# Telepresence robot with display mast

**Who needs it, and why**
- Schools, clinics and offices want an absent colleague, pupil or doctor to move about indoors and talk face to face with seated people.
- Staff carry it between sites in a car.

**Goals**
- Two-way video calls on a built-in 10.1 inch portrait touch display. The caller drives, and sees the floor ahead.
- Middle of the display 0.85 to 1.1 m above the floor.
- The caller nods the display at least 25° up and down from upright.
- Top speed at least 0.65 m/s.
- 10 hours a charge, at a mean draw of 9.5 W; full again within 8 hours.

**Size and mass**
- In use: at most 420 mm long, 300 mm wide and 1,250 mm high.
- At most 8 kg.
- Folds by hand, without tools, to at most 650 mm high and 700 mm long. It stands by itself in use, folded, and while being folded.

**Loads and duty**
- Crosses square door sills of 10 mm at a slow approach, and 13 mm sills bevelled 1 in 2.
- With the base held, the raised mast withstands 20 N m at its foot and 10 N m halfway up, forward and backward.
- A hand that forces the display's nod must not break it.
- Must not drive down stairs or into obstacles.

**Environment and standards**
- Dry rooms with hard floors and carpet; hair and fibres on the floor.
- Housing round battery and charger: plastics to UL 94 V-0.

**Must mate with**
- The charging dock: 19 V, two sprung contacts one above the other, 41 and 54 mm above the floor, on the middle line of the robot's tail.

**Volume**
- 2,000 a year.

**Design reasoning**

**What the sill and the mast ask**

I plan on 7.2 kg, or 70 N. Two cases shape the robot: a small front wheel meeting a 10 mm step, and a display almost a metre up on a base barely 370 mm long. The display should stand near the middle of the base, and the heavy pieces should lie low and forward.

**Three wheels, with a 50 mm castor**

Two driven wheels and a front castor always touch the floor. A second castor 80 mm behind the axle would stop the robot tipping back. But with the front one on a 10 mm sill, a rigid base would lift the driven tyres by 10 × 80 / 262 = 3 mm, and they would lose their grip.

Driving forward, the castor's wheel trails 182 mm ahead of the axle. The weight acts about 77 mm ahead, a moment of 5.4 N m. At a 10 mm edge a 50 mm wheel needs a push of 33 N; the tyres grip with about 32 N at a friction of 0.7. A 40 mm wheel would need 43 N. So 50 mm it is, taken at a crawl so that momentum covers the first millimetre.

The driven wheels are 140 mm across. On the same edge, 36 mm ahead of the axle, each carries 70 × 105 / 146 / 2 = 25 N and needs 25 N × 0.036 m = 0.9 N m. The 37 mm gearmotors give 0.45 N m continuously and 1.2 N m at peak. The nose would lift at about 1 N m a wheel, so the drives are limited to 0.9, with the peak freed only at a crawl. At 100 rpm the robot does 0.73 m/s.

**A nose that stays down**

A 20 mm steel plate in the nose carries castor and mast. It weighs 1.15 kg and gives about 1.9 N m of the 5.4. Laying the open mast right back moves about 4.6 N m rearward, so without the plate the robot would sit on its tail. Even with it little remains, so the knee is folded first.

**Wheels that don't hang on the gearbox**

The tyre's middle is 43 mm outside the gearbox's face. The robot's weight on one wheel would put 3 N m of bending on the gearbox shaft. A turned aluminium housing with two 12 × 24 × 6 bearings, 17 mm apart, takes it instead; the gearbox only turns a steel hub. A lip on the rim overlaps a collar on the tray by 3 mm against hair.

**How the mast folds**

The tilt axis is 789 mm above the foot pin. A mast hinged only at its foot would lie longer than the 700 mm allowed. Two telescopic stages with 80 mm of overlap shrink to 435 mm, which leaves the display's top near 746 mm. So I use two tubes with a hinge at the foot and one at the knee. The lower tube leans back 27° from a foot in the nose, which brings the tilt axis to 23 mm ahead of the axle. Foot back 41.5° and knee forward 108° give about 560 mm high and 610 mm long.

Both tubes are one 6063 extrusion, 28 × 44 mm with a 1.5 mm wall.

**The foot: latch, brake and spring**

A sprung steel latch hooks over a pin 45 mm below the foot pin. At 20 N m it holds 20 / 0.045 = 444 N. Forward, the knuckle's heel meets the latch's axle, after 0.6° of play that lets the hooks drop.

Unlatched, the open mast must not fall. It weighs on the pin with 1.6 to 6.2 N m as it goes back. A tension spring takes 0.4 to 3 of that. A sprung bolt pinches the two cheeks with 80 N on four faces: 4 × 0.2 × 80 × 0.060 = 3.8 N m, enough for the rest.

**The knee: friction, and no latch yet**

A latch alone would let the display drop as soon as it is opened. Instead four disc springs squeeze a fibre ring between two identical knuckles. They press with 3,300 N, or about 2,900 once the plastic webs have flexed: 0.2 × 2,900 × 0.0175 = 10 N m; the discs' own rubbing adds a little. The nut runs tight on the pin's shoulder, so the fitter can't set the force wrongly. Backward, lugs inside the knuckles meet.

**The nod: worm and slipping clutch**

The head needs about 0.6 kg × 9.81 × 0.06 m = 0.35 N m. Spur gears alone could let it sink when the power is off. A single-start worm with a lead angle of 4.6° holds it. The 16 mm motor gives 0.075 × 40 × 0.27 = 0.8 N m at 15°/s. A hand could strip the acetal wheel, so a disc spring clamps that wheel between greased steel faces, which slip at about 1.2 N m. The shaft runs in two 6 × 13 × 5 bearings.

**Processes at 2,000 a year**

The volume pays for injection moulds but not for stamping dies.
- Tray, cover, deck panel and foot socket are moulded in V0 grades. Walls are mostly 2 to 2.5 mm, with draft and rounded inside corners.
- Knuckles, tilt frame, fork and neck are PA6-GF30, for stiffness.
- Chassis, brackets, cheeks, latch and strap are laser-cut steel, bent where needed. The 6 mm chassis takes threads directly.
- The mast's pins, the hubs and the worm are turned from free-cutting steel.

Motors, castor, bearings, battery, touch panel, cameras and sensors are bought.

**Power, sensing and wires**

Nine cells of 3.5 Ah make an 11.1 V, 10.5 Ah pack, which holds 117 Wh. Infrared sensors look for obstacles and for the floor's edge. The two in the nose see the floor about 107 mm ahead of the castor's wheel. A stop from full speed takes about 180 mm, so full speed is free only while the range beams also return the floor; otherwise the limit is 0.5 m/s.

Four wires run inside the mast, as three leads with a plug pair in each tube. They pass the knee in front of its pin. Eight thin ones cross the tilt axis in a braid, tied on both sides.

**Building and servicing it**

The tray takes switch, charge pins and sensors, then chassis, nose weight, castor and drives. The lower mast goes in with its cheeks, then latch, battery and base board. The cover slides down over the bare tube, followed by socket, knee, upper tube, pod and display.

The price is access: the cover comes right off only after the mast has been parted above it. The display is easier, as six screws from behind free the bezel with glass and cameras.

**Check against the brief**

- Display: met, 10.1 inch upright. Calls: to be tested. Floor view: a second, wide-angle camera in the chin looks 18° down with the display upright, but 14° above level at full upward nod; to be tested there. The lens must still reach the floor, or the display nod down before driving.
- Display height: met, about 0.97 m with the display upright.
- Nod: met, 28° down and 32° up.
- Speed: met at 0.73 m/s where the range beams see the floor; 0.5 m/s elsewhere.
- Running time: met until the pack has lost nearly a fifth. New, it gives 117 / 9.5 = 12.3 h; with a tenth lost, 10.5 × 11.1 × 0.9 / 9.5 = 11 h, where cells of 3 Ah would give only 9.5 h. The price is that a pack above 100 Wh ships under stricter rules.
- Charging: 10.5 Ah at 2 A is 5.3 h plus the taper; to be tested.
- Size in use: met, 372 × 270 mm, and 1,111 mm at the highest tilt.
- Mass: I budgeted 6.5 kg; the pieces add up to about 7.2. Under 8 kg, to be weighed.
- Folded size: met, about 560 × 610 mm.
- Carrying by car: not shown. Only friction keeps the mast folded; a strap and a grip must be added.
- Standing by itself: met in use and folded, by estimate: untouched, its weight acts 77 and about 90 mm ahead of the axle, the castor 182 mm. With the mast laid back and the knee open, a touch at the head tips it: missed in that order of folding. The tail skids named below must catch it there too. Knee first, the hand needs 10 N m and only 70 × 0.105 = 7.4 N m holds the base down: also missed. The lighter knee friction named below must put that right.
- Sills: 13 mm bevelled and 10 mm square both to be tested. The square one is at the limit of grip, and a robot stopped against it must back off and roll at it.
- 20 N m at the foot: to be tested. I expect the lower tube to yield beside the pin from about 22 N m. With so little in hand, the wall there must be thickened first.
- 10 N m halfway up: backward, to be tested. Forward, missed once the plastic has crept and the friction falls below 10 N m, so the knee needs a latch too, and lighter friction for folding.
- Forced nod: the clutch should slip first; to be tested. At the upward stop the fork meets the pod's shell, at the downward one the display meets the mast, and the clutch can't help; both contacts have to be worked out.
- Stairs and obstacles: to be tested. From 0.5 m/s it stops in about 100 of the 107 mm, so any delay must lower that limit.
- Carpet, hair and fibres: to be tested.
- V-0: met if the grades chosen are rated so at 1.5 mm.
- Dock: met, pins at 41 and 54 mm.

The weak spot is a push at the head. Backward, 5.4 / 0.93 = 5.8 N tips the robot; obliquely forward, over the line from castor to driven wheel, 70 × 0.058 / 0.93 = 4.4 N is enough. A finger on the display can press that hard, so the base needs skids at the tail and on both sides of the nose, clear of the floor so that the tyres keep their grip. Their reach and height have to be worked out against sills, dock and the permitted size, then tested with pushes from all sides.

The model below has neither the skids nor the other changes named above, and I don't release it without them.

design.py (build123d, millimetres) builds the pieces and their assembly, and ends with product, the parts list, where each made piece names the folder of its shop programs. Its other words: bodies: what moves as one, the first standing still; joins: how the copies of a body hold; joints: a tree, each at 0 in the pose drawn; stops: copies that meet at the end of a range; couples: gears, screws, belts and cables; rolls: how it runs on the floor; springs: their two ends; order: each copy with the way it comes from, and how far; show: about six seconds of the product at work; along: threaded on before the wire is fixed; limbs: a latch, tab or flap that bends as part of its piece; yearly: how many are made in a year; spec: the ratings, loads, sizes and flows of such a product; drives: what moves each axis; harnesses: wires and cables with their ends, holds and runs, cut to length. Part 1 of 4:

FILE: design.py
"""Telepresence robot: two driven wheels and a castor, a mast that folds at foot and knee, and a nodding 10.1 inch display."""

import math
from functools import cache

from build123d import *

# The origin lies on the floor under the axle. The robot faces -x; its left side is -y.

SIDES = (-1, 1)
UP = (Align.CENTER, Align.CENTER, Align.MIN)
DOWN = (Align.CENTER, Align.CENTER, Align.MAX)
DRAFT = 1
LEAST_DRAFT = 0.6
SHUT_OFF = 5  # where a mould's halves meet along the pull


def tan(degrees):
    return math.tan(math.radians(degrees))


def polar(radius, degrees):
    return radius * math.cos(math.radians(degrees)), radius * math.sin(math.radians(degrees))


def both_sides(places):
    """Each place (x, y, ...) on the left and on the right."""
    return [(x, side * y, *rest) for x, y, *rest in places for side in SIDES]


# ---- Axes
AXLE_Z = 70
CASTOR_X = -196
FOOT_X, FOOT_Z = -178, 145  # the pin lies inside the socket
FOOT_OFF = 4  # the pin stands behind the tube's middle, in its flat sides
LOWER_LEAN, LOWER_LINK = 27, 386
UPPER_LEAN, UPPER_LINK = 2, 442
POD_MAST_X = 32  # mast behind the tilt axis
NOD = 19  # display face down, against the pod
TILT_LIMIT, TILT_STOP = 30, 33
FOOT_FOLD, KNEE_FOLD, LATCH_LIFT = 41.5, 108, 14

# ---- Skin of the base. A rib runs from the deck's edge over the shoulder to the crease, the seam and the floor.
BASE_WALL = 2.5
BELT = 2  # upright land on each side of the seam
DECK_X, DECK_Z, DECK_SLOPE = -40, 188, 21  # upper end of the sloping deck
SEAM_FRONT = [(-400, 75), (-237, 75), (-197, 61), (78, 82)]  # x, z
SEAM_TAIL = [(0, 78), (33, 78), (89, 62), (130, 82), (250, 82)]  # y, z
SKIRT, SKIRT_PROUD = [(41, 85), (107, 77)], 0.6  # y, z: the line over the skirt at each corner of the tail
SEAM_STEP_X = 60  # the two seams meet in the wheel arch
BASE_RIBS = [  # deck (x, y or x, y, z), shoulder, shoulder, crease, seam (x, y), floor
    ((-214, 28), (-223, 26, 117), (-233, 23, 112), (-242, 20, 106), (-260, 20), (-238, 18, 31)),
    ((-211, 31), (-220, 33, 118), (-228, 35, 113), (-236, 37, 107), (-252, 40), (-232, 36, 31)),
    ((-207, 33), (-213, 40, 120), (-219, 46, 115), (-225, 51, 109), (-237, 59), (-220, 53, 30)),
    ((-201, 35), (-205, 44, 122), (-209, 52, 117), (-213, 60, 111), (-218, 75), (-206, 67, 29)),
    ((-194, 36), (-196, 47, 125), (-197, 57, 120), (-199, 67, 113), (-197, 87), (-190, 77, 28)),
    ((-152, 36), (-152, 53, 138), (-152, 69, 129), (-152, 84, 117), (-152, 101), (-152, 90, 26)),
    ((-118, 35), (-115, 57, 148), (-113, 78, 135), (-112, 97, 120), (-116, 111), (-114, 101, 24)),
    ((-97, 34), (-90, 60, 155), (-85, 86, 139), (-81, 111, 122), (-93, 122), (-90, 114, 23)),
    ((-83, 33), (-73, 61, 160), (-65, 91, 143), (-60, 124, 124), (-76, 131), (-73, 128, 22)),
    ((-71, 33), (-58, 62, 165), (-49, 94, 149), (-44, 129, 136), (-50, 134), (-50, 132, 21)),
    ((-60, 32), (-42, 62, 170), (-30, 96, 155), (-22, 132, 146), (-22, 134), (-22, 132, 21)),
    ((-52, 32), (-26, 62, 174), (-8, 96, 160), (6, 132, 149), (6, 134), (4, 132, 22)),
    ((-45, 32), (-12, 62, 177), (12, 97, 161), (32, 132, 143), (32, 134), (26, 132, 26)),
    ((-40, 32), (0, 62, 178), (30, 99, 157), (54, 132, 128), (54, 134), (46, 132, 34)),
    ((-14, 41, 187), (20, 72, 171), (50, 102, 142), (76, 129, 96), (78, 130), (56, 128, 34)),
    ((8, 48, 182), (34, 74, 154), (59, 94, 121), (81, 106, 86), (83, 108), (68, 106, 34)),
    ((28, 44, 183), (56, 67, 159), (79, 81, 127), (93, 88, 86), (94, 89), (83, 84, 34)),
    ((43, 37, 183), (71, 51, 159), (91, 58, 126), (102, 62, 86), (103, 63), (96, 58, 34)),
    ((54, 27, 183), (78, 30, 159), (97, 32, 126), (107, 33, 86), (108, 33), (104, 31, 34)),
]
BASE_CREASES = [0, 2, 4, 13, 15, 16, 18]  # the ribs at which panels meet
NOSE_X, TAIL_X = BASE_RIBS[0][4][0], BASE_RIBS[-1][4][0]
CROWN = (27, 30, 192)
CROWN_FROM = 13  # the crown's facets stand on the ribs from this one on

# ---- Mast
MAST_HALF_D, MAST_HALF_W, MAST_WALL = 14, 22, 1.5
MAST_FLAT = (-2, 13)  # the flat sides, from front to rear
MAST_CHAMFER = (-7, 18.5)  # where the convex front begins
MAST_SCREW_X, MAST_SCREW_END = 5.5, 13
KNEE_NECK = 52  # from the knee's axis to the end of each tube
KNEE_R, KNEE_HALF = 20, 24.5
TUBE_FOOT = -12  # lower end of the tube, from the foot pin
SOCKET_TOP, SOCKET_BOTTOM, SOCKET_WALL, SOCKET_GAP = 19, -42, 2, 1
SOCKET_REAR, SOCKET_CORNER, SOCKET_NOSE, SOCKET_BLEND = 34, -10, -17, 3.5
SOCKET_HALF_TOP, SOCKET_HALF_BOTTOM = (27.5, 33.5), (34.5, 39)  # half widths at the front corners and at the rear

# ---- Pod, about the tilt axis
POD_R, POD_WALL = 35, 2
POD_PROFILE = [(4, 35), (52, 30), (76, 15), (79, 0)]  # x, z behind the round front
POD_CHAMFER, POD_BAND, POD_WEDGE = 15, 24.5, 9  # chamfer; half width and closing angle of the band between the chamfers
POD_PLAN = [(-40, 36), (30, 32), (84, 11)]  # x, half width
POD_CROWN = 3
POD_COLLAR = -48  # end of the upper tube

# ---- Display, about the tilt axis, upright
SCREEN_FRONT, SCREEN_SEAM, SCREEN_BACK = -64, -58, -48
SCREEN_TOP, SCREEN_BOTTOM = 166, -97
SCREEN_W = 175
SCREEN_CORNER, SCREEN_CHAMFER, SCREEN_WALL = 12, 15, 2
BULGE_BACK, BULGE_ROOT, BULGE_TOP, BULGE_W = -31, -27, -56, 146
CHIN = [(-61, -90), (-61, -97), (-54, -119), (-51, -119), (-31.5, -108), (-31.5, -88)]  # x, z
CHIN_HALF = 34
SCOOP_R = 30  # clears the mast at full tilt
SHROUD_R, SHROUD_T, SHROUD_ARC, SHROUD_HALF = 39.5, 2, 64, 20
FLARE_BASE, FLARE_TIP, FLARE_DEPTH = (42, 52), (38, 24), 11.5  # width and height at the display and at the shroud
FLARE_PANELS, FLARE_PANEL_H = [(-47, -44.5, 20), (-43.5, -41, 19.4)], 18  # from x, to x and y: two sunk panels on each side, with a rib between them
BEZEL_ROUND, BACK_BLEND, BULGE_BLEND, LENS_PROUD = 1.2, 14, 3, 1.5

# ---- Inside corners, snap hooks and screws in plastic
ROOT_R = 0.75  # at the roots of lips, thin walls and small bosses; other walls meet in a radius of half their thickness
HOOK_T, HOOK_BARB, HOOK_RAMP, HOOK_LEAD = 1.3, 0.7, 0.3, 2.5
PILOT = {2.2: 1.75, 2.9: 2.3, 3.5: 2.8}  # holes for thread-forming screws
CLEAR = {2: 2.4, 2.2: 2.5, 3: 3.4, 3.5: 4, 4: 4.5, 5: 5.5, 6: 6.6, 8: 8.4}

# ---- Wheels, along the axle from the tyre's inner face
WHEEL_Y, WHEEL_R, TYRE_W, TYRE_EDGE = 109, 70, 24, 3
TREAD_COUNT, TREAD_W, TREAD_DEPTH, TREAD_LONG = 48, 3.5, 2, 17
RIM_R, RIM_WALL, RIM_SET_IN = 62.5, 3, 2
WEB_FROM, WEB_TO = 10, 13
RIM_RIBS, RIM_SCREWS = 6, [polar(11, 90 + 120 * k) for k in range(3)]
HAIR_LIP_R = 20
RING_R, CAP_R, TRIM_Z, TRIM_T = 58.5, 40, 23.5, 2
RING_HOOK, CAP_HOOK, TRIM_REACH = (48, 16), (32, 12), TRIM_Z - WEB_FROM
CAP_TAB = (3, 2.5, 1.4)  # wide, long and high: takes the cap's gate behind the ring, between two ribs of the rim

# ---- Wheel drive
MOTOR_Y = 78  # face of the gearbox
MOTOR_D, MOTOR_GEARS, MOTOR_CAN_D, MOTOR_CAN, MOTOR_ENCODER = 37, 24, 34.5, 31, 13
MOTOR_OFF, MOTOR_RING, MOTOR_BOSS, MOTOR_BOSS_H = 7, 31, 12, 6  # face of a 37 mm gearbox: six M3 on a 31 circle
MOTOR_PILOT, MOTOR_SCREW_HEAD = 12.3, 6.72  # the head is that of ISO 10642 M3
MOTOR_SHAFT, MOTOR_FLAT, MOTOR_SHAFT_L, MOTOR_FLAT_L = 6, 5.5, 21, 12
MOTOR_SCREWS = [(x, y - MOTOR_OFF) for x, y in (polar(MOTOR_RING / 2, a) for a in (30, 150, 210, 330))]
WHEEL_BEARING, BEARING_GRIP = (12, 24, 6), 0.008  # two 6901 on a k6 journal in M7 seats; a shoulder parts the outer rings, a spacer the inner ones
BEARING_Y, SPACER = (90, 107), (12.2, 15)
BEARINGS_APART = BEARING_Y[1] - BEARING_Y[0] - WHEEL_BEARING[2]
HOUSING_D, HOUSING_FLANGE_D, HOUSING_FLANGE_T, HOUSING_ROOM, HOUSING_MOUTH, HOUSING_SCREW_X = 30, 49, 5, 21, 25, 20
HUB_Y, HUB_SHOULDER_D, HUB_FLANGE_D, HUB_FLANGE_T, HUB_PILOT = 87.5, 14, 30, 5, 2.5
HUB_D_BORE, HUB_D_BORE_L, HUB_RELIEF_D = (MOTOR_SHAFT + 0.04, MOTOR_FLAT + 0.04), 12, 8
CIRCLIP_GROOVE, CIRCLIP_T = 11.5, 1  # DIN 471 for a 12 shaft
STEEL = 3  # brackets and cheeks
BRACKET_Y = MOTOR_Y + STEEL
HOUSING_END = BEARING_Y[1] + WHEEL_BEARING[2] - BRACKET_Y
CENTRING_RING = (MOTOR_BOSS + 0.04, HOUSING_MOUTH - 0.05, MOTOR_BOSS_H - STEEL)
HUB_SHOULDER = BEARING_Y[1] + WHEEL_BEARING[2] - HUB_Y
HUB_FACE = WHEEL_Y + WEB_FROM - HUB_Y
BRACKET_HALF, BRACKET_TOP, BRACKET_FOOT, BRACKET_SCREW, BRACKET_DOWEL = 31, 100, 27, (24, 61), (25, 70)

# ---- Chassis and what stands on it
CHASSIS_Z, CHASSIS_T = 39, 6
CHASSIS_TOP = CHASSIS_Z + CHASSIS_T
CHASSIS_EDGE = [(CASTOR_X, 68), (-150, 84), (-150, 62), (-126, 62), (-112, 70), (-56, 78), (33, 78)]
CHASSIS_NOTCH, CHASSIS_CORNER = 83, 4
DOWEL = (3, 8, 0.6)  # ISO 8752: across, long, wall
DOWEL_MOUTH = 4  # the countersink of a hole that is lowered onto its dowel
# The nose weight bridges the castor's well and carries castor and mast. It keeps the robot on its castor when the mast is laid back.
WEIGHT_EDGE = [(-222, 14), (-210, 26), (CASTOR_X, 44), *CHASSIS_EDGE[:3], (-136, CHASSIS_EDGE[2][1])]
WEIGHT_T, WEIGHT_RECESS_D, WEIGHT_RECESS_DEPTH = 20, 74, 15
WEIGHT_TOP, CASTOR_Z = CHASSIS_TOP + WEIGHT_T, CHASSIS_TOP + WEIGHT_RECESS_DEPTH
WEIGHT_BOLTS, WEIGHT_DOWELS = both_sides([(-186, 56), (-156, 56)]), both_sides([(-171, 56)])
WEIGHT_DOWEL_DEPTH, WEIGHT_TAP_DEPTH, WEIGHT_CORE_DEPTH = 7, 8, 11
CHASSIS_SCREWS = both_sides([(-130, 43), (-50, 68), (25, 26)])
BATTERY_X, BATTERY = -74, (68, 93, 36)
BATTERY_STOPS, BATTERY_STOP_D = [(BATTERY_X + side * (BATTERY[0] / 2 + 4.5), 0, 66) for side in SIDES], 8
PAD, PAD_T, PAD_CORNER = (60, 76), 3, 4
STRAP_W, STRAP_T, STRAP_R, STRAP_SCREW_Y, STRAP_END = 24, 1.5, 1.5, 58, 66
MAIN_BOARD, STANDOFF_H, BOARD_T = (84, 118), 50, 1.6
MAIN_BOARD_HOLES = both_sides([(-37, 54), (37, 54)])
CASTOR_D, CASTOR_W, CASTOR_TRAIL, CASTOR_HEAD, CASTOR_STEM = 50, 16, 14, 36, 15  # sized for a 10 sill

# ---- Tray and cover
ARCH_R, ARCH_Y, ARCH_OUT, GUARD_Z = 75, 104, 134.5, 18
HUB_HOLE, COLLAR_Y = 33, 113
WELL_GAP, WELL_WALL, WELL_DRAFT = 2.5, 2, 2  # round the castor
TOWERS = both_sides([(-138, 73, 108), (-84, 86, 118), (56, 56, 140)])  # cover screws and the height of their joints
TOWER_D, TOWER_WALL, TOWER_FLOOR, BOSS_D = 12, 2, 2.5, 7
SWITCH_AT, SWITCH_D = (74, 52, 34), 20
CHARGE_X, CHARGE_Z, CHARGE_WALL = 104.3, (41, 54), 3.3
PANEL_FROM, PANEL_TO, PANEL_HALF, PANEL_SUNK, PANEL_T = -110, -4, 27, 1.5, 2  # along the deck
PANEL_LEDGE, PANEL_HOOKS, PANEL_REACH = 4, (-62, -22), 10
PANEL_CHAMFER = 0.8  # under the panel's edge, clears the rounded corner of its bed
RECESS_FROM, RECESS_TO, RECESS_HALF, RECESS_DEPTH = -105, -84, 16, 7
MAST_HOLE = (-201, -142.5, 34.2)  # from x, to x and half width of the opening that the socket dips into as the mast folds

# ---- Infrared sensors: x, y, z of the board's underside, the way it looks and its dip
# The range sensors find obstacles. Two cliff sensors in the nose see the floor 107 ahead of the castor and 210 ahead of the centre of mass; four more
# watch each track 108 ahead of its tyre and 70 behind. A stop takes 180 from full speed, which is free only while the range beams return the floor too;
# otherwise the robot is held to 0.5 m/s and stops in 100, with the castor still on the floor. Reverse is held to 0.25 m/s, which stops in 30.
SENSOR, SENSOR_HOLE_Y, SENSOR_PILOT_L = (16, 26), 9.5, 5.5
RANGE_SENSORS = [(-236, 0, 60, 180, 15), (-215, -45, 48, 215, 10), (-215, 45, 48, 145, 10), (93, 0, 64, 0)]
TRACK_SENSORS = [(-108, -86, 35, 270), (-108, 86, 35, 90), (60, -84, 44, 290), (60, 84, 44, 70)]
NOSE_SENSORS, NOSE_WINDOW_DROP = both_sides([(-237, 28, 73, 180)]), 13.5
CLIFF_SENSORS, CLIFF_CANT = TRACK_SENSORS + NOSE_SENSORS, 35
DOCK_SENSORS = [(92, -28, 64, 0), (92, 28, 64, 0)]

# ---- Foot hinge and latch, from the foot pin
PIN_D, PIN_PLAY, PIN_HALF, PIN_GROOVE = 8, 0.04, 28.2, 6
BUSH = (8, 10, 5.5, 15, 1)  # bore, outside, length, flange, its thickness
CHEEK_Y = 23.2
CHEEK_EDGE = [(-19, -68), (-52, -52), (-38, -34), (-8, -28), (-8, 8), (7.3, 8), (11, -30), (37, -38)]
CHEEK_FOOT, CHEEK_SCREWS, CHEEK_DOWELS = 48, [(-10, 41), (28, 41)], [(-14, 33), (32, 33)]
LATCH_PIN, LATCH_PIN_D, LATCH_AXLE = (0, -45), 6, (26, -46)
LATCH_T, LATCH_HALF = 2, 22.9
LATCH_PAD = (29, 53, 34)  # from, to and height of the thumb pad, along the deck from the axle
LATCH_EDGE = [(12, 16), (4, 13.5), (-38, 13.5), (-44, 10), (-31.5, -2), (-29, -2), (-29, 4.1), (-16, 4.1), (-6, -8), (6, -8), (14, 0), (22, 0), (22, -4),
              (26, -4), (26, 0), (31, 0)]
SPRING_ARM, SPRING_D, SPRING_WIRE, SPRING_COILS, SPRING_FREE, SPRING_FITTED, SPRING_PEG = 24, 8, 0.7, 10, 28, 22, 11.9
TAIL_Y = (14.55, 20.35)
FOOT_SPARE = 0.6  # the mast rises so far past its place, so that the hooks always drop; its weight then lays the pin against them
LATCH_PIN_HOLE = LATCH_PIN_D - 0.05

# ---- Foot brake, from the foot pin
# A sprung bolt in the knuckle's tail runs in a slot of each cheek and pinches it with 80 N. Four faces at 0.2 give 3.8 N m, less than the 5.5 of the
# base's weight about the pin, so the base stays on the floor while a hand moves the mast. The thumb is free after 5 degrees.
BRAKE, BRAKE_BOLT, BRAKE_PAD_D, BRAKE_SEAT, BRAKE_OVERRUN = (6, -60), (6, 90), 18, 10, 1.5
BRAKE_LINING, BRAKE_WASHER = (6.4, BRAKE_PAD_D, 1.5), (6.4, BRAKE_PAD_D, 1.6)  # fibre; ISO 7093
BRAKE_SPRING_D, BRAKE_WIRE, BRAKE_COILS, BRAKE_FREE, BRAKE_FITTED = 14, 1.6, 4, 26, 17
# The open mast's weight grows from 1.6 to 6.2 N m as it is laid back. A tension spring takes 0.4 to 3 of that, and the brake holds the rest.
BALANCE_D, BALANCE_WIRE, BALANCE_COILS, BALANCE_FREE = 13, 1.4, 21, 53
ANCHOR, ANCHOR_BOLT, ANCHOR_EYE = (-124, 7), (6, 40), (6, 14, 7)  # DIN 444 B eye bolt

# ---- Spigots in the tubes and the knee's inside
SPIGOT_L, SPIGOT_INSET, SPIGOT_WALL = 36, MAST_WALL + 0.1, 2.7
# Across the bore the crush ribs stay 0.1 to 0.4 tight, as the extrusion strays by 0.1 either way and the moulding by 0.05.
RIB_Y, RIB_W, RIB_TIGHT = 10, 0.6, 0.25
GATE_FLAT_X = MAST_WALL + 0.6 - MAST_HALF_D  # a flat on the foot knuckle's front leaves room in the tube for the gate's vestige
TIE_TAB, TIE_HOLE, TIE_HOLES_APART, TIE_HIGH = (2.2, 12, 10), 3, 6, 6
INSERT_D, INSERT_L, INSERT_HOLE, SMALL_INSERT_L = 5, 4, 8.5, 3
KNEE_NECK_FRONT, KNEE_RAMP = -8, (35, 42)
KNEE_CHAMBER_R, KNEE_WEB, KNEE_HUB_D, KNEE_FILLET = 16, (8, 12.4), 14, 1.5
KNEE_CORING = 1.2  # a groove in the neck's floor over the web keeps that junction from sinking
FRICTION_RING = (32, 38, 1.5)
KNEE_HOOK_R, KNEE_HOOK_ANGLE, KNEE_HOOK_REACH = 15, 35, KNEE_HALF - KNEE_WEB[0] - 0.05
KNEE_HOOK_W, KNEE_HOOK_T = 4.4, 1.9
KNEE_CAP_R, KNEE_CAP_T = KNEE_R - 0.25, 2
KNEE_STOP = 90 + (LOWER_LEAN - UPPER_LEAN) / 2  # each lug's face, rearward from its own neck
# Four discs in series, set by the pin's shoulder, squeeze the friction ring: the knee holds over 10 N m.
KNEE_SPRING, KNEE_SPRINGS = (12.2, 23, 1.5, 1.625), 4  # DIN 2093: bore, outside, thick, high as fitted; 2 when free
KNEE_PIN_D, KNEE_PIN_PLAY, KNEE_PIN_HEAD, KNEE_PIN_KEY, KNEE_THREAD = 10, 0.1, (24, 3.5), 5, (8, 1.25, 11)
KNEE_PIN_COLLAR = (12, 6.8, 1)  # across, long and lead-in: guides the discs and their washer
KNEE_GAP = 0.3  # from the barrel's middle to each rim
LARGE_WASHER, SEAT_WASHER = (8.4, 24, 2), (13, 24, 1.6)  # ISO 7093; BS 4320 form B

# ---- Tilt drive, about the tilt axis
MODULE, TEETH, WORM_PITCH_D, BACKLASH, WHEEL_FACE = 0.8, 40, 10, 0.1, 8
WORM_Z = -(MODULE * TEETH + WORM_PITCH_D) / 2
WORM_LEAD = math.pi * MODULE
LEAD_ANGLE = math.degrees(math.atan(MODULE / WORM_PITCH_D))
WORM_NOSE, WORM_COLLAR, WORM_FROM, WORM_TO, WORM_HUB, WORM_END = -14.5, -9.4, -7, 5, 7, 12.4
WORM_NOSE_D, WORM_NECK_D, WORM_HUB_D, WORM_SCREW, WORM_BORE_L = 4, 7, 9, 9.7, 9
TILT_BEARING, TILT_SHAFT_END, TILT_SENSOR_D, TILT_SENSOR_FLAT = (6, 13, 5), 28, 4, 3.5  # 686
FRAME_GRIP = 0.09  # across the flats of the moulded seats
WORM_BUSH = (4, 5.5, 4, 9.5, 0.75)
PLATE_X, PLATE_T, PLATE_HALF, PLATE_SCREW, TILT_MOTOR_SCREW_Y = 13, 1.5, 16, (12, -16), 5.5
PLATE_SINK = 4.7  # the motor's screws lie 0.11 under the face that takes the worm's thrust
FRAME_FLOOR, FRAME_Y, FRAME_BOSS_Y, FRAME_BOSS_D, FRAME_FRONT, FRAME_WALL_X = -26, (16.6, 20.4), 22.6, 19, -13.8, -10.5
SENSOR_SCREW = (14, -8)
FORK_HALF, FORK_HIGH, FORK_GAP, FORK_PIN_Y = 16.2, 6.5, 12, 14.1
FORK_END, FORK_BRIDGE, FORK_GROOVE, FORK_SCREW_Y, NECK_SQUARE = -39.5, -29, 6.7, 11.5, 30
FORK_TIE_X, NECK_TIE, NECK_EAR = -32.5, (13, 7.5), [(18, 11), (16, 13), (-4, 13)]
GUARD, GUARD_T, GUARD_TOP = [(-30, -10.5), (-18.5, 4.9), (-10, 4.9)], 1.6, 13  # x, y of the wall's face toward the worm wheel
WHEEL_HUB_D, WHEEL_PIN_Y, WHEEL_WEB, SHAFT_FIT = 12, -7.4, 3, 6.05
CLUTCH_FLANGE_D, CLUTCH_SLEEVE_D, CLUTCH_FLATS, CLUTCH_FLATS_FROM, CLUTCH_END = 25, 12, 10.5, 1, 10.5
CLUTCH_THREAD, CLUTCH_RELIEF, CLUTCH_WASHER = (10, 1), (8.6, 1.5), (26, 2)
# 600 N on the wheel's two greased faces (0.1), both keyed to the hub: it slips at 1.2 N m, over three times the display's weight, before a hand can
# strip its teeth. The sleeve's shoulder sets the spring, whose force changes by 5 % over 0.1 of height.
CLUTCH_SPRING = (12.2, 25, 0.7, 0.95)  # DIN 2093 C 25, 1.6 high when free
CLUTCH_STACK = WHEEL_WEB / 2 + CLUTCH_WASHER[1]
CLUTCH_SHOULDER = CLUTCH_STACK + CLUTCH_SPRING[3]
WHEEL_BORE, WHEEL_RECESS = CLUTCH_SLEEVE_D + 0.1, CLUTCH_WASHER[0] + 0.6
TILT_CLIP, TILT_SHAFT_RIGHT = (4, 9, 0.7), FRAME_BOSS_Y + 2  # DIN 6799: groove, outside, thickness
POD_SCREWS = both_sides([(-21, 29.5), (67, 6.5)])
FRAME_LUG, FRAME_LUG_D, FRAME_LUG_H = (50.5, 12.3), 5.6, 6.5
FRAME_SCREWS = both_sides([(10.8, 17.5), FRAME_LUG])
POD_BOARD_Z = -7
POD_BOARD_EDGE = [(20.5, 26), (31, 26), (31, 10), (39, 10), (39, 24), (61, 17), (61, 4), (56, 4), (56, -4), (61, -4), (61, -17), (36, -25), (20.5, -26)]
POD_BOARD_HOLES, POD_BOARD_RESTS = both_sides([(25.5, 18.5)]), both_sides([(40.4, 18.4)])

# ---- Keys on the display's back (y, z)
KEYS, KEY_D = [(-58, 102), (-58, 118)], 6

# ---- Inside the display (y, z)
GLASS, GLASS_T, LCD, LCD_T, LCD_Z = (170, 258), 1.1, (143, 228), 2.9, 33
BEZEL_SCREWS = [(side * y, z) for y, z in ((69, -88), (76.5, 30), (76.5, 142)) for side in SIDES]
NECK_PAD, NECK_PAD_T = (42, -36, 60), 1  # half width, from and to: the back is thicker round the neck
PANEL_SOCKET, BEZEL_JOINT, WELL_FLOOR = (-28, -64), -54.9, 1.3
COMPUTER, COMPUTER_X, COMPUTER_Z, COMPUTER_T = (132, 84), -53.3, 90, 1
COMPUTER_HOLES = both_sides([(-61, 37), (61, 37)])
# Each speaker is shut in its own box and touches only a foam gasket; the microphone sits in a rubber boot at the other end of the display, 230 away.
SPEAKERS, SPEAKER, SPEAKER_CORNER, GASKET_BORE, GASKET_T = [(-48, -76), (48, -76)], (28, 31, 15), 3, 24, 2
CAMERA, CAMERA_Z, DOWN_CAMERA = (40, 7), 154, (24, 9)
CAMERA_RIB, CAMERA_PLAY = (1, 1.6), 0.05
MICROPHONE_Y, MICROPHONE, MICROPHONE_PORT, BOOT_D, BOOT_FLOOR = -40, (6, 2.7), 1.5, 8, 1
SIM_AT, SIM_OPENING, SIM_LEDGE, SIM_COVER_T, SIM_BEAD = (9, 91), (24, 22), 2, 1, 0.4
SERVICE_AT, SERVICE_PORT = (9, 70), (9, 4.6)  # for a micro USB B plug
ANTENNAS, ANTENNA = [(-60, 10, 0), (0, 141, 90)], (14, 40)
KEY_FLANGE, KEY_ARM, KEY_BAR, KEY_T, KEY_SWING = 7.5, (14, 3), 5, 1.4, 2.5  # the swing is 0.35 of free travel and 0.25 of the 3.4 N switch

DECK = Pos(DECK_X, 0, DECK_Z) * Rot(0, -DECK_SLOPE, 0)
FOOT = Pos(FOOT_X, 0, FOOT_Z) * Rot(0, LOWER_LEAN, 0)
LOWER = FOOT * Pos(-FOOT_OFF, 0, 0)
KNEE = LOWER * Pos(0, 0, LOWER_LINK)
UPPER = KNEE * Rot(0, UPPER_LEAN - LOWER_LEAN, 0)
POD = UPPER * Pos(-POD_MAST_X, 0, UPPER_LINK)
HEAD = POD * Rot(0, -NOD, 0)
FLIP = Rot(180, 0, 0)
FORWARD, REARWARD = Rot(0, -90, 0), Rot(0, 90, 0)  # these turn z toward the nose and the tail


def outward(side):
    """Turns z toward that side of the robot; y then points down."""
    return Location(Plane((0, 0, 0), (side, 0, 0), (0, side, 0)))


# ======== Shapes that several pieces share


def height_on(line, at):
    """The second coordinate of a polyline at the given first one."""
    (a, low), (b, high) = next(pair for pair in zip(line, line[1:]) if at <= pair[1][0])
    return low + (high - low) * (at - a) / (b - a)


def outline(points, radius=0):
    """A polygon, with its corners rounded if a radius is given. A point's third number is a radius for that corner alone."""
    turn = sum(a[0] * b[1] - b[0] * a[1] for a, b in zip(points, [*points[1:], points[0]]))
    with BuildSketch() as sketch:
        Polygon(*[point[:2] for point in (points if turn > 0 else points[::-1])], align=None)
        if radius:
            fillet(sketch.vertices(), radius)
        for x, y, own in (point for point in points if len(point) == 3):
            fillet(sketch.vertices().sort_by_distance((x, y, 0))[0], own)
    return sketch.sketch


def turned(profile):
    """A profile (r, z) revolved about z."""
    with BuildPart() as body:
        revolve(Plane.XZ * outline(profile), Axis.Z)
    return body.part


def across(profile, half):
    """A profile (x, z) extruded to both sides."""
    with BuildPart() as body:
        extrude(Plane.XZ * outline(profile), half, both=True)
    return body.part


def block(x0, x1, y0, y1, z0, z1, draft=DRAFT):
    """A block that has these sizes at z0 and narrows toward z1."""
    less = 2 * abs(z1 - z0) * tan(draft)
    with BuildPart() as body:
        for z, off in ((z0, 0), (z1, less)):
            with BuildSketch(Plane.XY.offset(z)), Locations(((x0 + x1) / 2, (y0 + y1) / 2)):
                Rectangle(abs(x1 - x0) - off, abs(y1 - y0) - off)
        loft(ruled=True)
    return body.part


def post(d, z0, z1, draft=DRAFT):
    """A boss or core pin that is d across at its tip z0 and widens toward its root z1."""
    return turned([(0, z0), (d / 2, z0), (d / 2 + abs(z1 - z0) * tan(draft), z1), (0, z1)])


def drilled_hole(d, depth):
    """A blind hole down from z = 0, with the drill's point."""
    return turned([(0, 0), (d / 2, 0), (d / 2, -depth), (0, -depth - 0.3 * d)])


def inside_corners(shape, least=50):
    """The edges at which two faces fold toward each other by more than that angle."""
    faces_at = {}
    for face in shape.faces():
        for edge in face.edges():
            faces_at.setdefault(edge, []).append(face)
    folds = [(edge, *[face.normal_at(edge @ 0.5) for face in faces]) for edge, faces in faces_at.items() if len(faces) == 2]
    return ShapeList(edge for edge, a, b in folds if a.get_angle(b) > least and a.cross(b).dot(edge % 0.5) < 0)


def boss_roots(shape, places, reach):
    """The inside corners that lie within reach of these upright axes (x, y, ...)."""
    near = lambda edge, x, y, *_: all(math.hypot((edge @ t).X - x, (edge @ t).Y - y) < reach for t in (0, 0.5, 1))
    return inside_corners(shape).filter_by(lambda edge: any(near(edge, *place) for place in places))


# ======== Skins


def base_net():
    """The ribs of the right side as points, with the heights of deck and seam worked out."""
    net = []
    for deck, upper, lower, crease, (x, y), floor in BASE_RIBS:
        deck = deck if len(deck) == 3 else (*deck, DECK_Z + (deck[0] - DECK_X) * tan(DECK_SLOPE))
        seam = height_on(SEAM_FRONT, x) if x < SEAM_STEP_X else height_on(SEAM_TAIL, y)
        net.append([Vector(p) for p in (deck, upper, lower, crease, (x, y, seam + BELT), (x, y, seam - BELT), floor)])
    return net


def sunk(net, i, j, depth):
    """A point of the net, moved inward until it lies at that depth under each facet round it."""
    point = net[i][j]
    opposite = Vector(point.X, -point.Y, point.Z)
    ring = [net[a][b] if 0 <= a < len(net) and 0 <= b < len(net[0]) else opposite for a, b in ((i + 1, j), (i, j - 1), (i - 1, j), (i, j + 1))]
    normals = [(a - point).cross(b - point).normalized() for a, b in zip(ring, ring[1:] + ring[:1]) if a != b]
    shift = Vector()
    for normal in normals * 12:
        shift += normal * (depth - shift.dot(normal)) / 5
    return point + shift


def faired(ribs):
    """Ribs at even steps on smooth curves through the given ones: a loft through uneven ribs bulges."""
    if len(ribs) < 4:
        return ribs
    steps = [sum((q - p).length for p, q in zip(a, b)) for a, b in zip(ribs, ribs[1:])]
    rates = [[(q - p) / step for p, q in zip(a, b)] for a, b, step in zip(ribs, ribs[1:], steps)]
    gentle = lambda p, q: Vector(*[2 * u * v / (u + v) if u * v > 0 else 0 for u, v in zip(p, q)])
    slopes = [rates[0], *[list(map(gentle, a, b)) for a, b in zip(rates, rates[1:])], rates[-1]]
    out, count = [], 3 * len(ribs)
    for i in range(count + 1):
        run, k = i * sum(steps) / count, 0
        while k < len(steps) - 1 and run > steps[k]:
            run, k = run - steps[k], k + 1
        t = run / steps[k]
        ends = zip(ribs[k], ribs[k + 1], slopes[k], slopes[k + 1])
        out.append([a + (b - a) * t * t * (3 - 2 * t) + (p * (1 - t) - q * t) * run * (1 - t) for a, b, p, q in ends])
    return out


def rib_wire(rib):
    return Wire([Edge.make_spline(rib[:4], parameters=[0, 1, 2, 3]), *map(Edge.make_line, rib[3:-1], rib[4:])])


@cache
def base_skin(inset=0.0):
    """The whole base as one solid: lofted side panels, joined across by deck, nose, tail and floor."""
    net = base_net()
    net = [[sunk(net, i, j, inset) for j in range(len(rib))] for i, rib in enumerate(net)]
    crown, panels = Vertex(Vector(CROWN) - Vector(0, inset / 5, inset)), []
    for first, last in zip(BASE_CREASES, BASE_CREASES[1:]):
        panel = Shell.make_loft([rib_wire(rib) for rib in faired(net[first : last + 1])])
        panels += panel.faces()
        if first >= CROWN_FROM:
            eave = min(panel.edges(), key=lambda edge: (edge @ 0.5 - (net[first][0] + net[last][0]) / 2).length)
            panels += Shell.make_loft([Wire([eave]), crown], ruled=True).faces()
    side = Shell(panels)
    rim = [edge for edge in side.edges() if edge.length > 0.01 and sum(edge in face.edges() for face in side.faces()) == 1]
    bands = [Face.make_surface_from_curves(edge, edge.mirror(Plane.XZ)) for edge in rim]
    return Solid(Shell([*side.faces(), *side.mirror(Plane.XZ).faces(), *bands])).fix()


@cache
def under_seam(rise=0.0):
    """All that lies below the seam between cover and tray."""
    front = [*SEAM_FRONT[:-1], (SEAM_STEP_X, height_on(SEAM_FRONT, SEAM_STEP_X)), (SEAM_STEP_X, -50), (SEAM_FRONT[0][0], -50)]
    reach = SEAM_TAIL[-1][0]
    tail = [*[(-y, z) for y, z in SEAM_TAIL[:0:-1]], *SEAM_TAIL[1:], (reach, -50), (-reach, -50)]
    with BuildPart() as room:
        add(across(front, reach))
        extrude(Plane.YZ.offset(SEAM_STEP_X) * outline(tail), reach)
    return Pos(0, 0, rise) * room.part


@cache
def mast_section(inset=0.0):
    """The mast's outline: a crowned back, flat sides, two chamfers and a convex front."""
    front, rear = MAST_FLAT
    x, y = MAST_CHAMFER
    with BuildSketch() as section:
        with BuildLine():
            ThreePointArc((rear, -MAST_HALF_W), (MAST_HALF_D, 0), (rear, MAST_HALF_W))
            ThreePointArc((x, y), (-MAST_HALF_D, 0), (x, -y))
            for side in SIDES:
                Polyline((rear, side * MAST_HALF_W), (front, side * MAST_HALF_W), (x, side * y))
        make_face()
        if inset:
            offset(amount=-inset, kind=Kind.INTERSECTION)
        fillet(section.vertices(), max(2 - inset, 0.8))
    return section.sketch


def mast_plug(inset, z0, z1, draft=LEAST_DRAFT):
    """The mast's outline as a solid, set in so far at z0 and narrowing toward z1."""
    with BuildPart() as plug:
        loft([Pos(0, 0, z0) * mast_section(inset), Pos(0, 0, z1) * mast_section(inset + abs(z1 - z0) * tan(draft))], ruled=True)
    return plug.part


def socket_skin(inset=0.0):
    """The flared foot socket, along the lower tube, before the deck trims it."""
    with BuildPart() as body:
        for z, (front, rear), flare in ((SOCKET_TOP - inset, SOCKET_HALF_TOP, 0), (SOCKET_BOTTOM - inset, SOCKET_HALF_BOTTOM, 1)):
            corner = SOCKET_CORNER + inset - flare
            with BuildSketch(Plane.XY.offset(z)) as section:
                with BuildLine():
                    ThreePointArc((corner, front - inset), (SOCKET_NOSE + inset - flare, 0), (corner, inset - front))
                    Polyline((corner, inset - front), (SOCKET_REAR + inset + flare, inset - rear), (SOCKET_REAR + inset + flare, rear - inset),
                             (corner, front - inset))
                make_face()
                fillet(section.vertices().group_by(Axis.X)[0], SOCKET_BLEND - inset)
        loft(ruled=True)
    return body.part


def pod_profile(inset):
    """The pod from the side."""
    top, shoulder, corner, tail = POD_PROFILE
    with BuildSketch() as profile:
        with BuildLine():
            ThreePointArc(top, (-POD_R, 0), (top[0], -top[1]))
            ThreePointArc((corner[0], -corner[1]), tail, corner)
            for side in SIDES:
                Polyline(*[(x, side * z) for x, z in (top, shoulder, corner)])
        make_face()
        if inset:
            offset(amount=-inset, kind=Kind.INTERSECTION)
    return profile.sketch


@cache
def pod_skin(inset=0.0):
    """The pod: a chamfered wedge with a round front and crowned cheeks."""
    steps = [(-1, POD_CHAMFER), (-1, 0), (1, 0), (1, POD_CHAMFER)]
    band = POD_BAND - inset * tan(22.5)
    with BuildPart() as body:
        loft([Pos(0, side * (band + step), 0) * Rot(0, 0, -side * POD_WEDGE) * (Plane.XZ * pod_profile(inset + step)) for side, step in steps], ruled=True)
        for z, less in ((-POD_R - 2, POD_CROWN), (0, 0), (POD_R + 2, POD_CROWN)):
            right = [(x, y - less - inset) for x, y in POD_PLAN]
            left = [(x, -y) for x, y in right]
            with BuildSketch(Plane.XY.offset(z)):
                with BuildLine():
                    ThreePointArc(*left)
                    Line(left[-1], right[-1])
                    ThreePointArc(*right[::-1])
                    Line(right[0], left[0])
                make_face()
        loft(mode=Mode.INTERSECT)
    return body.part


def screen_plate(x, width, z0, z1, radius):
    """A rounded rectangle that faces along x."""
    with BuildSketch(Plane.YZ.offset(x)) as plate, Locations((0, (z0 + z1) / 2)):
        RectangleRounded(width, z1 - z0, radius)
    return plate.sketch


@cache
def display_skin(inset=0.0):
    """The display: a slab with a chamfered back, the speaker bulge and the camera chin."""
    slab = [(SCREEN_FRONT + inset, inset + 0.3), (SCREEN_SEAM - 1.5, inset), (SCREEN_SEAM + 1.5 - inset / 2, inset),
            (SCREEN_BACK - inset, SCREEN_CHAMFER + inset / 4)]
    with BuildPart() as chin:
        with BuildSketch(Plane.XZ):
            add(outline(CHIN))
            if inset:
                offset(amount=-inset, kind=Kind.INTERSECTION)
        extrude(amount=CHIN_HALF + 5, both=True)
        add(REARWARD * block(0, 200, inset - CHIN_HALF, CHIN_HALF - inset, SCREEN_FRONT, 0), mode=Mode.INTERSECT)
    with BuildPart() as bulge:
        root = screen_plate(SCREEN_SEAM - 1, SCREEN_W - 2 - 2.4 * inset, SCREEN_BOTTOM + 0.5 + inset, BULGE_ROOT - 1.4 * inset, SCREEN_CORNER - inset)
        back = screen_plate(BULGE_BACK - inset, BULGE_W - 1.2 * inset, SCREEN_BOTTOM + 1.2 + inset, BULGE_TOP - 0.4 * inset, 8 - inset)
        loft([root, back], ruled=True)
        fillet(bulge.edges().group_by(Axis.X)[-1], BULGE_BLEND - inset)
    with BuildPart() as body:
        loft([screen_plate(x, SCREEN_W - 2 * less, SCREEN_BOTTOM + less, SCREEN_TOP - less, max(SCREEN_CORNER - less, 6)) for x, less in slab], ruled=True)
        fillet(body.edges().group_by(Axis.X)[-1], BACK_BLEND - inset)
        add(bulge.part)
        add(chin.part)
        with Locations(Rot(0, TILT_LIMIT + 1, 0) * Pos(POD_MAST_X - MAST_HALF_D + SCOOP_R, 0, -110)):
            Cylinder(SCOOP_R + inset, 100, mode=Mode.SUBTRACT)
    return body.part


# ======== Features of the mouldings


def hook(reach, width=6, thick=HOOK_T):
    """A snap hook that hangs from z = 0; its barb points to +x and catches at z = -reach, on a ramp that lets go when pried."""
    tip, lean = -reach - HOOK_LEAD, reach * tan(LEAST_DRAFT)
    with BuildPart() as arm:
        add(across([(0, 0.5), (0, -reach), (HOOK_BARB, -reach - HOOK_RAMP), (HOOK_BARB, -reach - HOOK_RAMP - 0.3), (-0.4, tip),
                    (-thick, tip), (-thick - 1.5 * lean, 0.5)], width))
        add(block(-5, 5, -width / 2, width / 2, 1, tip - 1, LEAST_DRAFT), mode=Mode.INTERSECT)
    return arm.part


def hook_places(xs, ys):
    """Pairs of hooks that face away from each other along x."""
    return [Pos(side * xs, y) * Rot(0, 0, 90 - 90 * side) for side in SIDES for y in ys]


def sensor_place(x, y, z, way, dip=0):
    return Pos(x, y, z) * Rot(0, 0, way) * Rot(0, dip, 0)


def axle(side, y):
    """On the axle, so far from the middle, with z outward."""
    return Pos(0, side * y, AXLE_Z) * outward(side)


def under_deck(depth):
    """All that lies so far under the plane of the deck."""
    return DECK * block(-300, 100, -100, 100, -depth, -150, 0)


def deck_x(along, depth=0):
    return (DECK * Pos(along, 0, -depth)).position.X


def sensor_hole(place, which):
    """A sensor's hole for its screw (1) or its peg (-1), mirrored on the left."""
    return place * Pos(-2, which * math.copysign(SENSOR_HOLE_Y, place.position.Y))


SENSOR_PLACES = [sensor_place(*s) for s in RANGE_SENSORS + CLIFF_SENSORS + DOCK_SENSORS]
SENSOR_PILOTS = [sensor_hole(place, 1) for place in SENSOR_PLACES]
DIPPED = sum(len(s) > 4 for s in RANGE_SENSORS)
LATCH = Pos(FOOT_X + LATCH_AXLE[0], 0, FOOT_Z + LATCH_AXLE[1])
SPRING_SEATS = both_sides([(LATCH.position.X + SPRING_ARM, LATCH_HALF - LATCH_T / 2, LATCH.position.Z - SPRING_FITTED)])


# ======== Base


def hatch_opening():
    """The opening under the deck panel and the foot socket."""
    front, rear, half = MAST_HOLE
    seat = PANEL_SUNK + PANEL_T
    with BuildPart() as opening:
        add(block(front, rear, -half - 0.4, half + 0.4, 170, 110, LEAST_DRAFT))
        add(block(front - 3.5, rear, -MAST_HALF_W, MAST_HALF_W, 170, 110, LEAST_DRAFT))
        add(block(rear - 5, deck_x(PANEL_TO - PANEL_LEDGE, seat), PANEL_LEDGE - PANEL_HALF, PANEL_HALF - PANEL_LEDGE, 200, 120, 0))
    return opening.part


def panel_recess(wall=0.0):
    """The bed of the deck panel, with so much wall round it."""
    seat, half = PANEL_SUNK + PANEL_T, PANEL_HALF + 0.9 + wall
    return block(MAST_HOLE[1] - 5, deck_x(PANEL_TO, seat) + 0.5 + wall, -half, half, 200, 120, LEAST_DRAFT) - under_deck(seat + wall)


def panel_catch(along, side):
    """A lug under the ledge, whose lower edge takes a barb of the deck panel."""
    seat, y = PANEL_SUNK + PANEL_T, PANEL_HALF - PANEL_LEDGE
    edge = (DECK * Pos(along, 0, -seat - PANEL_REACH)).position
    lug = block(edge.X - 5, edge.X + 5, side * y, side * (y + 2), edge.Z + 12, edge.Z - 5, LEAST_DRAFT)
    return (lug & under_deck(seat + 1.5)) - under_deck(seat + PANEL_REACH + 0.05)


def tail_skirts():
    """The cover's two rear corners stand proud below a line."""
    (near, high), (far, low) = SKIRT
    with BuildPart() as skirts:
        for side in SIDES:
            extrude(Plane.YZ.offset(SEAM_STEP_X + 5) * outline([(side * y, z) for y, z in ((near, high), (far, low), (far + 0.5, 50), (near - 0.6, 50))]), 60)
        add(Pos(SKIRT_PROUD, 0) * base_skin(), mode=Mode.INTERSECT)
    return skirts.part

@cache
def make_base_cover():
    with BuildPart() as inside:
        for x, y, z in TOWERS:
            add(Pos(x, y) * post(BOSS_D, z, 200, LEAST_DRAFT))
        add(panel_recess(BASE_WALL))
        add(base_skin(BASE_WALL / 2), mode=Mode.INTERSECT)
    with BuildPart() as cover:
        add(base_skin())
        add(tail_skirts())
        add(under_seam(), mode=Mode.SUBTRACT)
        add(base_skin(BASE_WALL), mode=Mode.SUBTRACT)
        add(inside.part)
        add(panel_recess(), mode=Mode.SUBTRACT)
        add(hatch_opening(), mode=Mode.SUBTRACT)
        bed = Plane(DECK).offset(-PANEL_SUNK - PANEL_T)
        fillet(inside_corners(cover.part).filter_by(lambda edge: bed.contains(edge.center(), 0.01)), BASE_WALL / 2)
        shoulder_folds = inside_corners(cover.part).filter_by(lambda edge: edge.center().X > 0).sort_by(SortBy.LENGTH)[-2:]
        fillet(boss_roots(cover.part, TOWERS, BOSS_D) + shoulder_folds, BASE_WALL / 4)
        add([panel_catch(along, side) for along in PANEL_HOOKS for side in SIDES])
        with Locations(*[axle(side, ARCH_Y - 2) for side in SIDES]):
            Cylinder(ARCH_R + 0.3, 40, align=UP, mode=Mode.SUBTRACT)
        for x, y, z in TOWERS:
            add(Pos(x, y, z) * post(PILOT[3.5] - 0.2, 14.5, 0, 0.5), mode=Mode.SUBTRACT)
    return cover.part


def wheel_well():
    """The room for a wheel and its hub, along the axle from the middle of the robot."""
    wall, radius, collar = ARCH_Y + BASE_WALL, ARCH_R - BASE_WALL, HUB_HOLE / 2
    return turned([(0, ARCH_Y - 3), (collar - 0.2, ARCH_Y - 3), (collar, COLLAR_Y), (collar + 1.8, COLLAR_Y), (collar + 2, wall, ROOT_R),
                   (radius - 0.4, wall, BASE_WALL / 2), (radius + 0.8, 200), (0, 200)])


def sensor_window(x, y, z, way, dip=0):
    """A window along x in front of a range or dock sensor."""
    ahead = 14 * math.sin(math.radians(way))
    return Pos(x, y + ahead, z + 4.5 - 16 * tan(dip)) * (REARWARD if x > 0 else FORWARD) * block(-4.5, 4.5, -7.5, 7.5, 90, 5, LEAST_DRAFT)


def nose_window(x, y, z, way):
    """A window along x, where the beam of a cliff sensor crosses the nose."""
    return Pos(x, y, z - NOSE_WINDOW_DROP) * Rot(0, 0, way) * REARWARD * block(-5.5, 5.5, -7, 7, 90, 3, LEAST_DRAFT)


def charge_seat(z):
    """The hole and the spot face for a charge pin."""
    return Pos(CHARGE_X, 0, z) * REARWARD * turned([(0, -6), (CLEAR[3] / 2, -6), (CLEAR[3] / 2, 0), (4, 0), (4.8, 70), (0, 70)])


def corner_pocket(side):
    """Cores out the corner between floor and arch from below."""
    wall = ARCH_Y + BASE_WALL
    with BuildPart() as pocket:
        with BuildSketch(Plane.XY.offset(15)):
            add(outline([(x, side * (wall + y)) for x, y in ((-73.4, 0), (-45, 0), (-45, 23.5), (-52, 23.3), (-73.4, 19.5))]))
        extrude(amount=AXLE_Z, taper=LEAST_DRAFT)
        add(axle(side, 0) * post(2 * ARCH_R - 1, 0, 200, 0), mode=Mode.SUBTRACT)
    return pocket.part


def tower_bore(x, y, z):
    return Pos(x, y) * post(TOWER_D - 2 * TOWER_WALL, z - TOWER_FLOOR, 0)


HOLLOW_POSTS = [(SPRING_D + 2, *seat) for seat in SPRING_SEATS] + [(BATTERY_STOP_D, *stop) for stop in BATTERY_STOPS]


def post_bore(d, x, y, z):
    return Pos(x, y) * post(d - 2 * TOWER_WALL, z - TOWER_WALL, 0)


def castor_well(wall=0.0, top=CASTOR_Z):
    """The room that the castor sweeps, with so much wall round it: a dome over the wheel and a neck round the fork."""
    hub, radius, neck = Vector(CASTOR_TRAIL, CASTOR_D / 2), CASTOR_D / 2 + WELL_GAP + wall, CASTOR_HEAD / 2 + WELL_GAP + wall
    foot, root = hub + polar(radius, WELL_DRAFT), Vector(neck, hub.Y + math.sqrt(radius**2 - (neck - hub.X) ** 2))
    with BuildPart() as well:
        with BuildSketch(Plane.XZ) as section:
            with BuildLine():
                Polyline(root, (neck - (top - root.Y) * tan(WELL_DRAFT), top), (0, top), (0, 0), (foot.X + foot.Y * tan(WELL_DRAFT), 0), foot)
                RadiusArc(foot, root, -radius)
            make_face()
            fillet(section.vertices().sort_by_distance(root)[0], 1.5 * WELL_WALL - wall)
        revolve(axis=Axis.Z)
    return Pos(CASTOR_X, 0) * well.part


def cliff_window(x, y, z, way):
    return sensor_place(x, y, z, way) * block(4.5, 13.5, -5.8, 5.8, -20, -2)


@cache
def arches(inset=0.0):
    """The two wheel housings as solids."""
    radius = ARCH_R - inset
    with BuildPart() as housing:
        add(block(-radius - 0.6, -20, ARCH_Y - 5, ARCH_OUT, 15, AXLE_Z - 2, LEAST_DRAFT))
        add(block(-30, radius + 0.6, ARCH_Y - 5, ARCH_OUT, 15, AXLE_Z - 2, LEAST_DRAFT))
        add(base_skin(BASE_WALL / 2), mode=Mode.INTERSECT)
        add(axle(1, 0) * post(2 * radius, ARCH_Y - 5, ARCH_OUT - inset,
                              0) & across([(-90, 23), (0, 23), (0, 40), (40, 40), (53, GUARD_Z), (90, GUARD_Z), (90, 160), (-90, 160)], 150))
        add(block(-100, 100, ARCH_Y - 0.9 + inset, 200, 10, 160, LEAST_DRAFT), mode=Mode.INTERSECT)
        mirror(about=Plane.XZ)
    return housing.part


@cache
def make_base_tray(drilled=True):
    with BuildPart() as inside:
        for x, y, z in TOWERS:
            add(Pos(x, y) * post(TOWER_D, z + 1.5, 10))
        for x, y in CHASSIS_SCREWS:
            add(Pos(x, y) * post(BOSS_D, CHASSIS_Z, 10, LEAST_DRAFT))
        for d, x, y, z in HOLLOW_POSTS:
            add(Pos(x, y) * post(d, z, 10))
        with Locations(*SPRING_SEATS):
            add(post(4, SPRING_PEG, 0))
        for place in SENSOR_PLACES:
            screw, peg = [Pos((sensor_hole(place, which) * Pos(0, 0, z)).position) for which, z in ((1, -3), (-1, BOARD_T / 2))]
            seat = place * block(-40, 40, -20, 20, 0, -60, 0)
            add([screw * post(5.4, 5, -50, LEAST_DRAFT) & seat, peg * post(3.8, 1, -50, LEAST_DRAFT) & seat, peg * post(1.7, 1.7, -2)])
        add(block(CHARGE_X - CHARGE_WALL - 0.07, 110, -5, 5, 30, CHARGE_Z[1] + 5, LEAST_DRAFT))
        add(base_skin(BASE_WALL / 2), mode=Mode.INTERSECT)
    with BuildPart() as tray:
        add(base_skin())
        add(under_seam(), mode=Mode.INTERSECT)
        add(base_skin(BASE_WALL), mode=Mode.SUBTRACT)
        add(arches())
        add(castor_well(WELL_WALL, CASTOR_Z - 0.3) & base_skin(BASE_WALL / 2))
        on_floor = lambda edge: edge.bounding_box().max.Z < CHASSIS_Z and base_skin(BASE_WALL / 2).is_inside(edge @ 0.5)
        fillet(inside_corners(tray.part).filter_by(on_floor), BASE_WALL / 2)
        add(inside.part)
        posts = TOWERS + CHASSIS_SCREWS + SPRING_SEATS + BATTERY_STOPS
        fillet(boss_roots(tray.part, posts, TOWER_D - 3).filter_by(on_floor), BASE_WALL / 2)
        for side in SIDES:
            add([axle(side, 0) * wheel_well(), corner_pocket(side)], mode=Mode.SUBTRACT)
        for x, y, z in TOWERS:
            add([tower_bore(x, y, z), Pos(x, y, z) * post(BOSS_D + 0.4, 0, 2, 15)], mode=Mode.SUBTRACT)
        with Locations(*TOWERS):
            Cylinder(CLEAR[3.5] / 2, 8, mode=Mode.SUBTRACT)
        add([Pos(x, y, CHASSIS_Z) * post(PILOT[3.5] - 0.15, -10.7, 0, 0.5) for x, y in CHASSIS_SCREWS], mode=Mode.SUBTRACT)
        with Locations(*(SENSOR_PILOTS if drilled else SENSOR_PILOTS[DIPPED:])):
            add(drilled_hole(PILOT[2.2], SENSOR_PILOT_L), mode=Mode.SUBTRACT)
        add([castor_well(), *[post_bore(*hollow) for hollow in HOLLOW_POSTS], *[cliff_window(*s) for s in TRACK_SENSORS]], mode=Mode.SUBTRACT)
        add([nose_window(*s) for s in NOSE_SENSORS], mode=Mode.SUBTRACT)
        add([*[sensor_window(*s) for s in RANGE_SENSORS + DOCK_SENSORS], *map(charge_seat, CHARGE_Z)], mode=Mode.SUBTRACT)
        with Locations(SWITCH_AT):
            Cylinder(SWITCH_D / 2, 8, mode=Mode.SUBTRACT)
    return tray.part


PANEL_HOOK_PLACES = [Rot(0, 0, 90) * place for place in hook_places(PANEL_HALF - PANEL_LEDGE - 0.1, [-x for x in PANEL_HOOKS])]


def thumb_recess():
    return block(RECESS_FROM, RECESS_TO, -RECESS_HALF, RECESS_HALF, PANEL_T, PANEL_T - RECESS_DEPTH)


def make_deck_panel():
    """Built on its underside, with x along the deck."""
    wall = 1.5
    with BuildPart() as panel:
        add(block(PANEL_FROM, PANEL_TO, -PANEL_HALF, PANEL_HALF, PANEL_CHAMFER, PANEL_T))
        add(block(PANEL_FROM, PANEL_TO, -PANEL_HALF, PANEL_HALF, PANEL_CHAMFER, 0, 45))
        add(block(RECESS_FROM - wall, RECESS_TO + wall, -RECESS_HALF - wall, RECESS_HALF + wall, 0, PANEL_T - RECESS_DEPTH))
        fillet(inside_corners(panel.part), PANEL_T / 2)
        add(thumb_recess(), mode=Mode.SUBTRACT)
        with Locations(*PANEL_HOOK_PLACES):
            add(hook(PANEL_REACH))
    return panel.part


def chassis_flat():
    """The chassis as the laser cuts it."""
    with BuildSketch() as flat:
        add(outline([*CHASSIS_EDGE, *[(x, -y) for x, y in CHASSIS_EDGE[::-1]]], CHASSIS_CORNER))
        with Locations((CASTOR_X, 0)):
            Circle(CHASSIS_NOTCH / 2, mode=Mode.SUBTRACT)
        fillet(flat.vertices().group_by(Axis.X)[0].sort_by_distance((CASTOR_X, 0, 0))[:2], CHASSIS_CORNER)
        for d, x, y, _ in HOLLOW_POSTS:
            with Locations((x, y)):
                Circle((d + 1.6) / 2, mode=Mode.SUBTRACT)
    return flat.sketch


STANDOFFS = [(BATTERY_X + x, y) for x, y in MAIN_BOARD_HOLES]
BRACKET_SCREWS = both_sides([(side * BRACKET_SCREW[0], BRACKET_SCREW[1]) for side in SIDES])
STRAP_SCREWS = both_sides([(BATTERY_X, STRAP_SCREW_Y)])
MAST_BOLTS = both_sides([(FOOT_X + x, y) for x, y in CHEEK_SCREWS])
BRACKET_DOWELS = both_sides([(side * BRACKET_DOWEL[0], BRACKET_DOWEL[1]) for side in SIDES])
MAST_DOWELS = both_sides([(FOOT_X + x, y) for x, y in CHEEK_DOWELS])
DOWELS = [(x, y, z) for places, z in ((BRACKET_DOWELS, CHASSIS_TOP), (MAST_DOWELS, WEIGHT_TOP), (WEIGHT_DOWELS, CHASSIS_TOP)) for x, y in places]
CHASSIS_HOLES = {CLEAR[3.5]: CHASSIS_SCREWS, DOWEL[0]: BRACKET_DOWELS + WEIGHT_DOWELS}
CHASSIS_THREADS = {3: STANDOFFS, 4: BRACKET_SCREWS + STRAP_SCREWS, 5: WEIGHT_BOLTS, ANCHOR_BOLT[0]: [ANCHOR]}


def make_chassis():
    with BuildPart() as chassis:
        extrude(chassis_flat(), CHASSIS_T)
        for d, places in [*CHASSIS_HOLES.items(), *CHASSIS_THREADS.items()]:
            with Locations(*places):
                Hole(d / 2)
    return chassis.part


WEIGHT_HOLES = {CLEAR[8]: [(CASTOR_X, 0)], CLEAR[5]: WEIGHT_BOLTS}


def weight_flat():
    """The nose weight as the laser cuts it."""
    return outline([*WEIGHT_EDGE, *[(x, -y) for x, y in WEIGHT_EDGE[::-1]]], CHASSIS_CORNER)


def make_nose_weight():
    """A thick plate on the chassis. The castor seats in its recess, and the mast's cheeks stand on it."""
    with BuildPart() as weight:
        extrude(weight_flat(), WEIGHT_T)
        with Locations((CASTOR_X, 0)):
            Cylinder(WEIGHT_RECESS_D / 2, WEIGHT_RECESS_DEPTH, align=UP, mode=Mode.SUBTRACT)
        for d, places in WEIGHT_HOLES.items():
            with Locations(*places):
                Hole(d / 2)
        with Locations(Plane.XY.offset(WEIGHT_T)):
            with Locations(*MAST_BOLTS):
                add([drilled_hole(4.2, WEIGHT_CORE_DEPTH), post(5, 0, -WEIGHT_TAP_DEPTH, 0)], mode=Mode.SUBTRACT)  # M5
            with Locations(*MAST_DOWELS):
                add(drilled_hole(DOWEL[0], WEIGHT_DOWEL_DEPTH), mode=Mode.SUBTRACT)
        with Locations(*WEIGHT_DOWELS), Locations(FLIP):
            add([drilled_hole(DOWEL[0], WEIGHT_DOWEL_DEPTH), post(DOWEL_MOUTH, 0, -1, -45)], mode=Mode.SUBTRACT)
    return weight.part


def angle_bar(foot, high, x0, x1):
    """A bent steel angle along x: the upright's outer face lies on y = 0, the foot's underside on z = 0."""
    with BuildPart() as bar:
        with BuildSketch(Plane.YZ.offset(x0)) as section:
            add(outline([(0, 0), (foot, 0), (foot, STEEL), (STEEL, STEEL), (STEEL, high), (0, high)]))
            fillet(section.vertices().sort_by_distance((STEEL, STEEL, 0))[0], STEEL)
            fillet(section.vertices().sort_by_distance((0, 0, 0))[0], 2 * STEEL)
        extrude(amount=x1 - x0)
    return bar.part
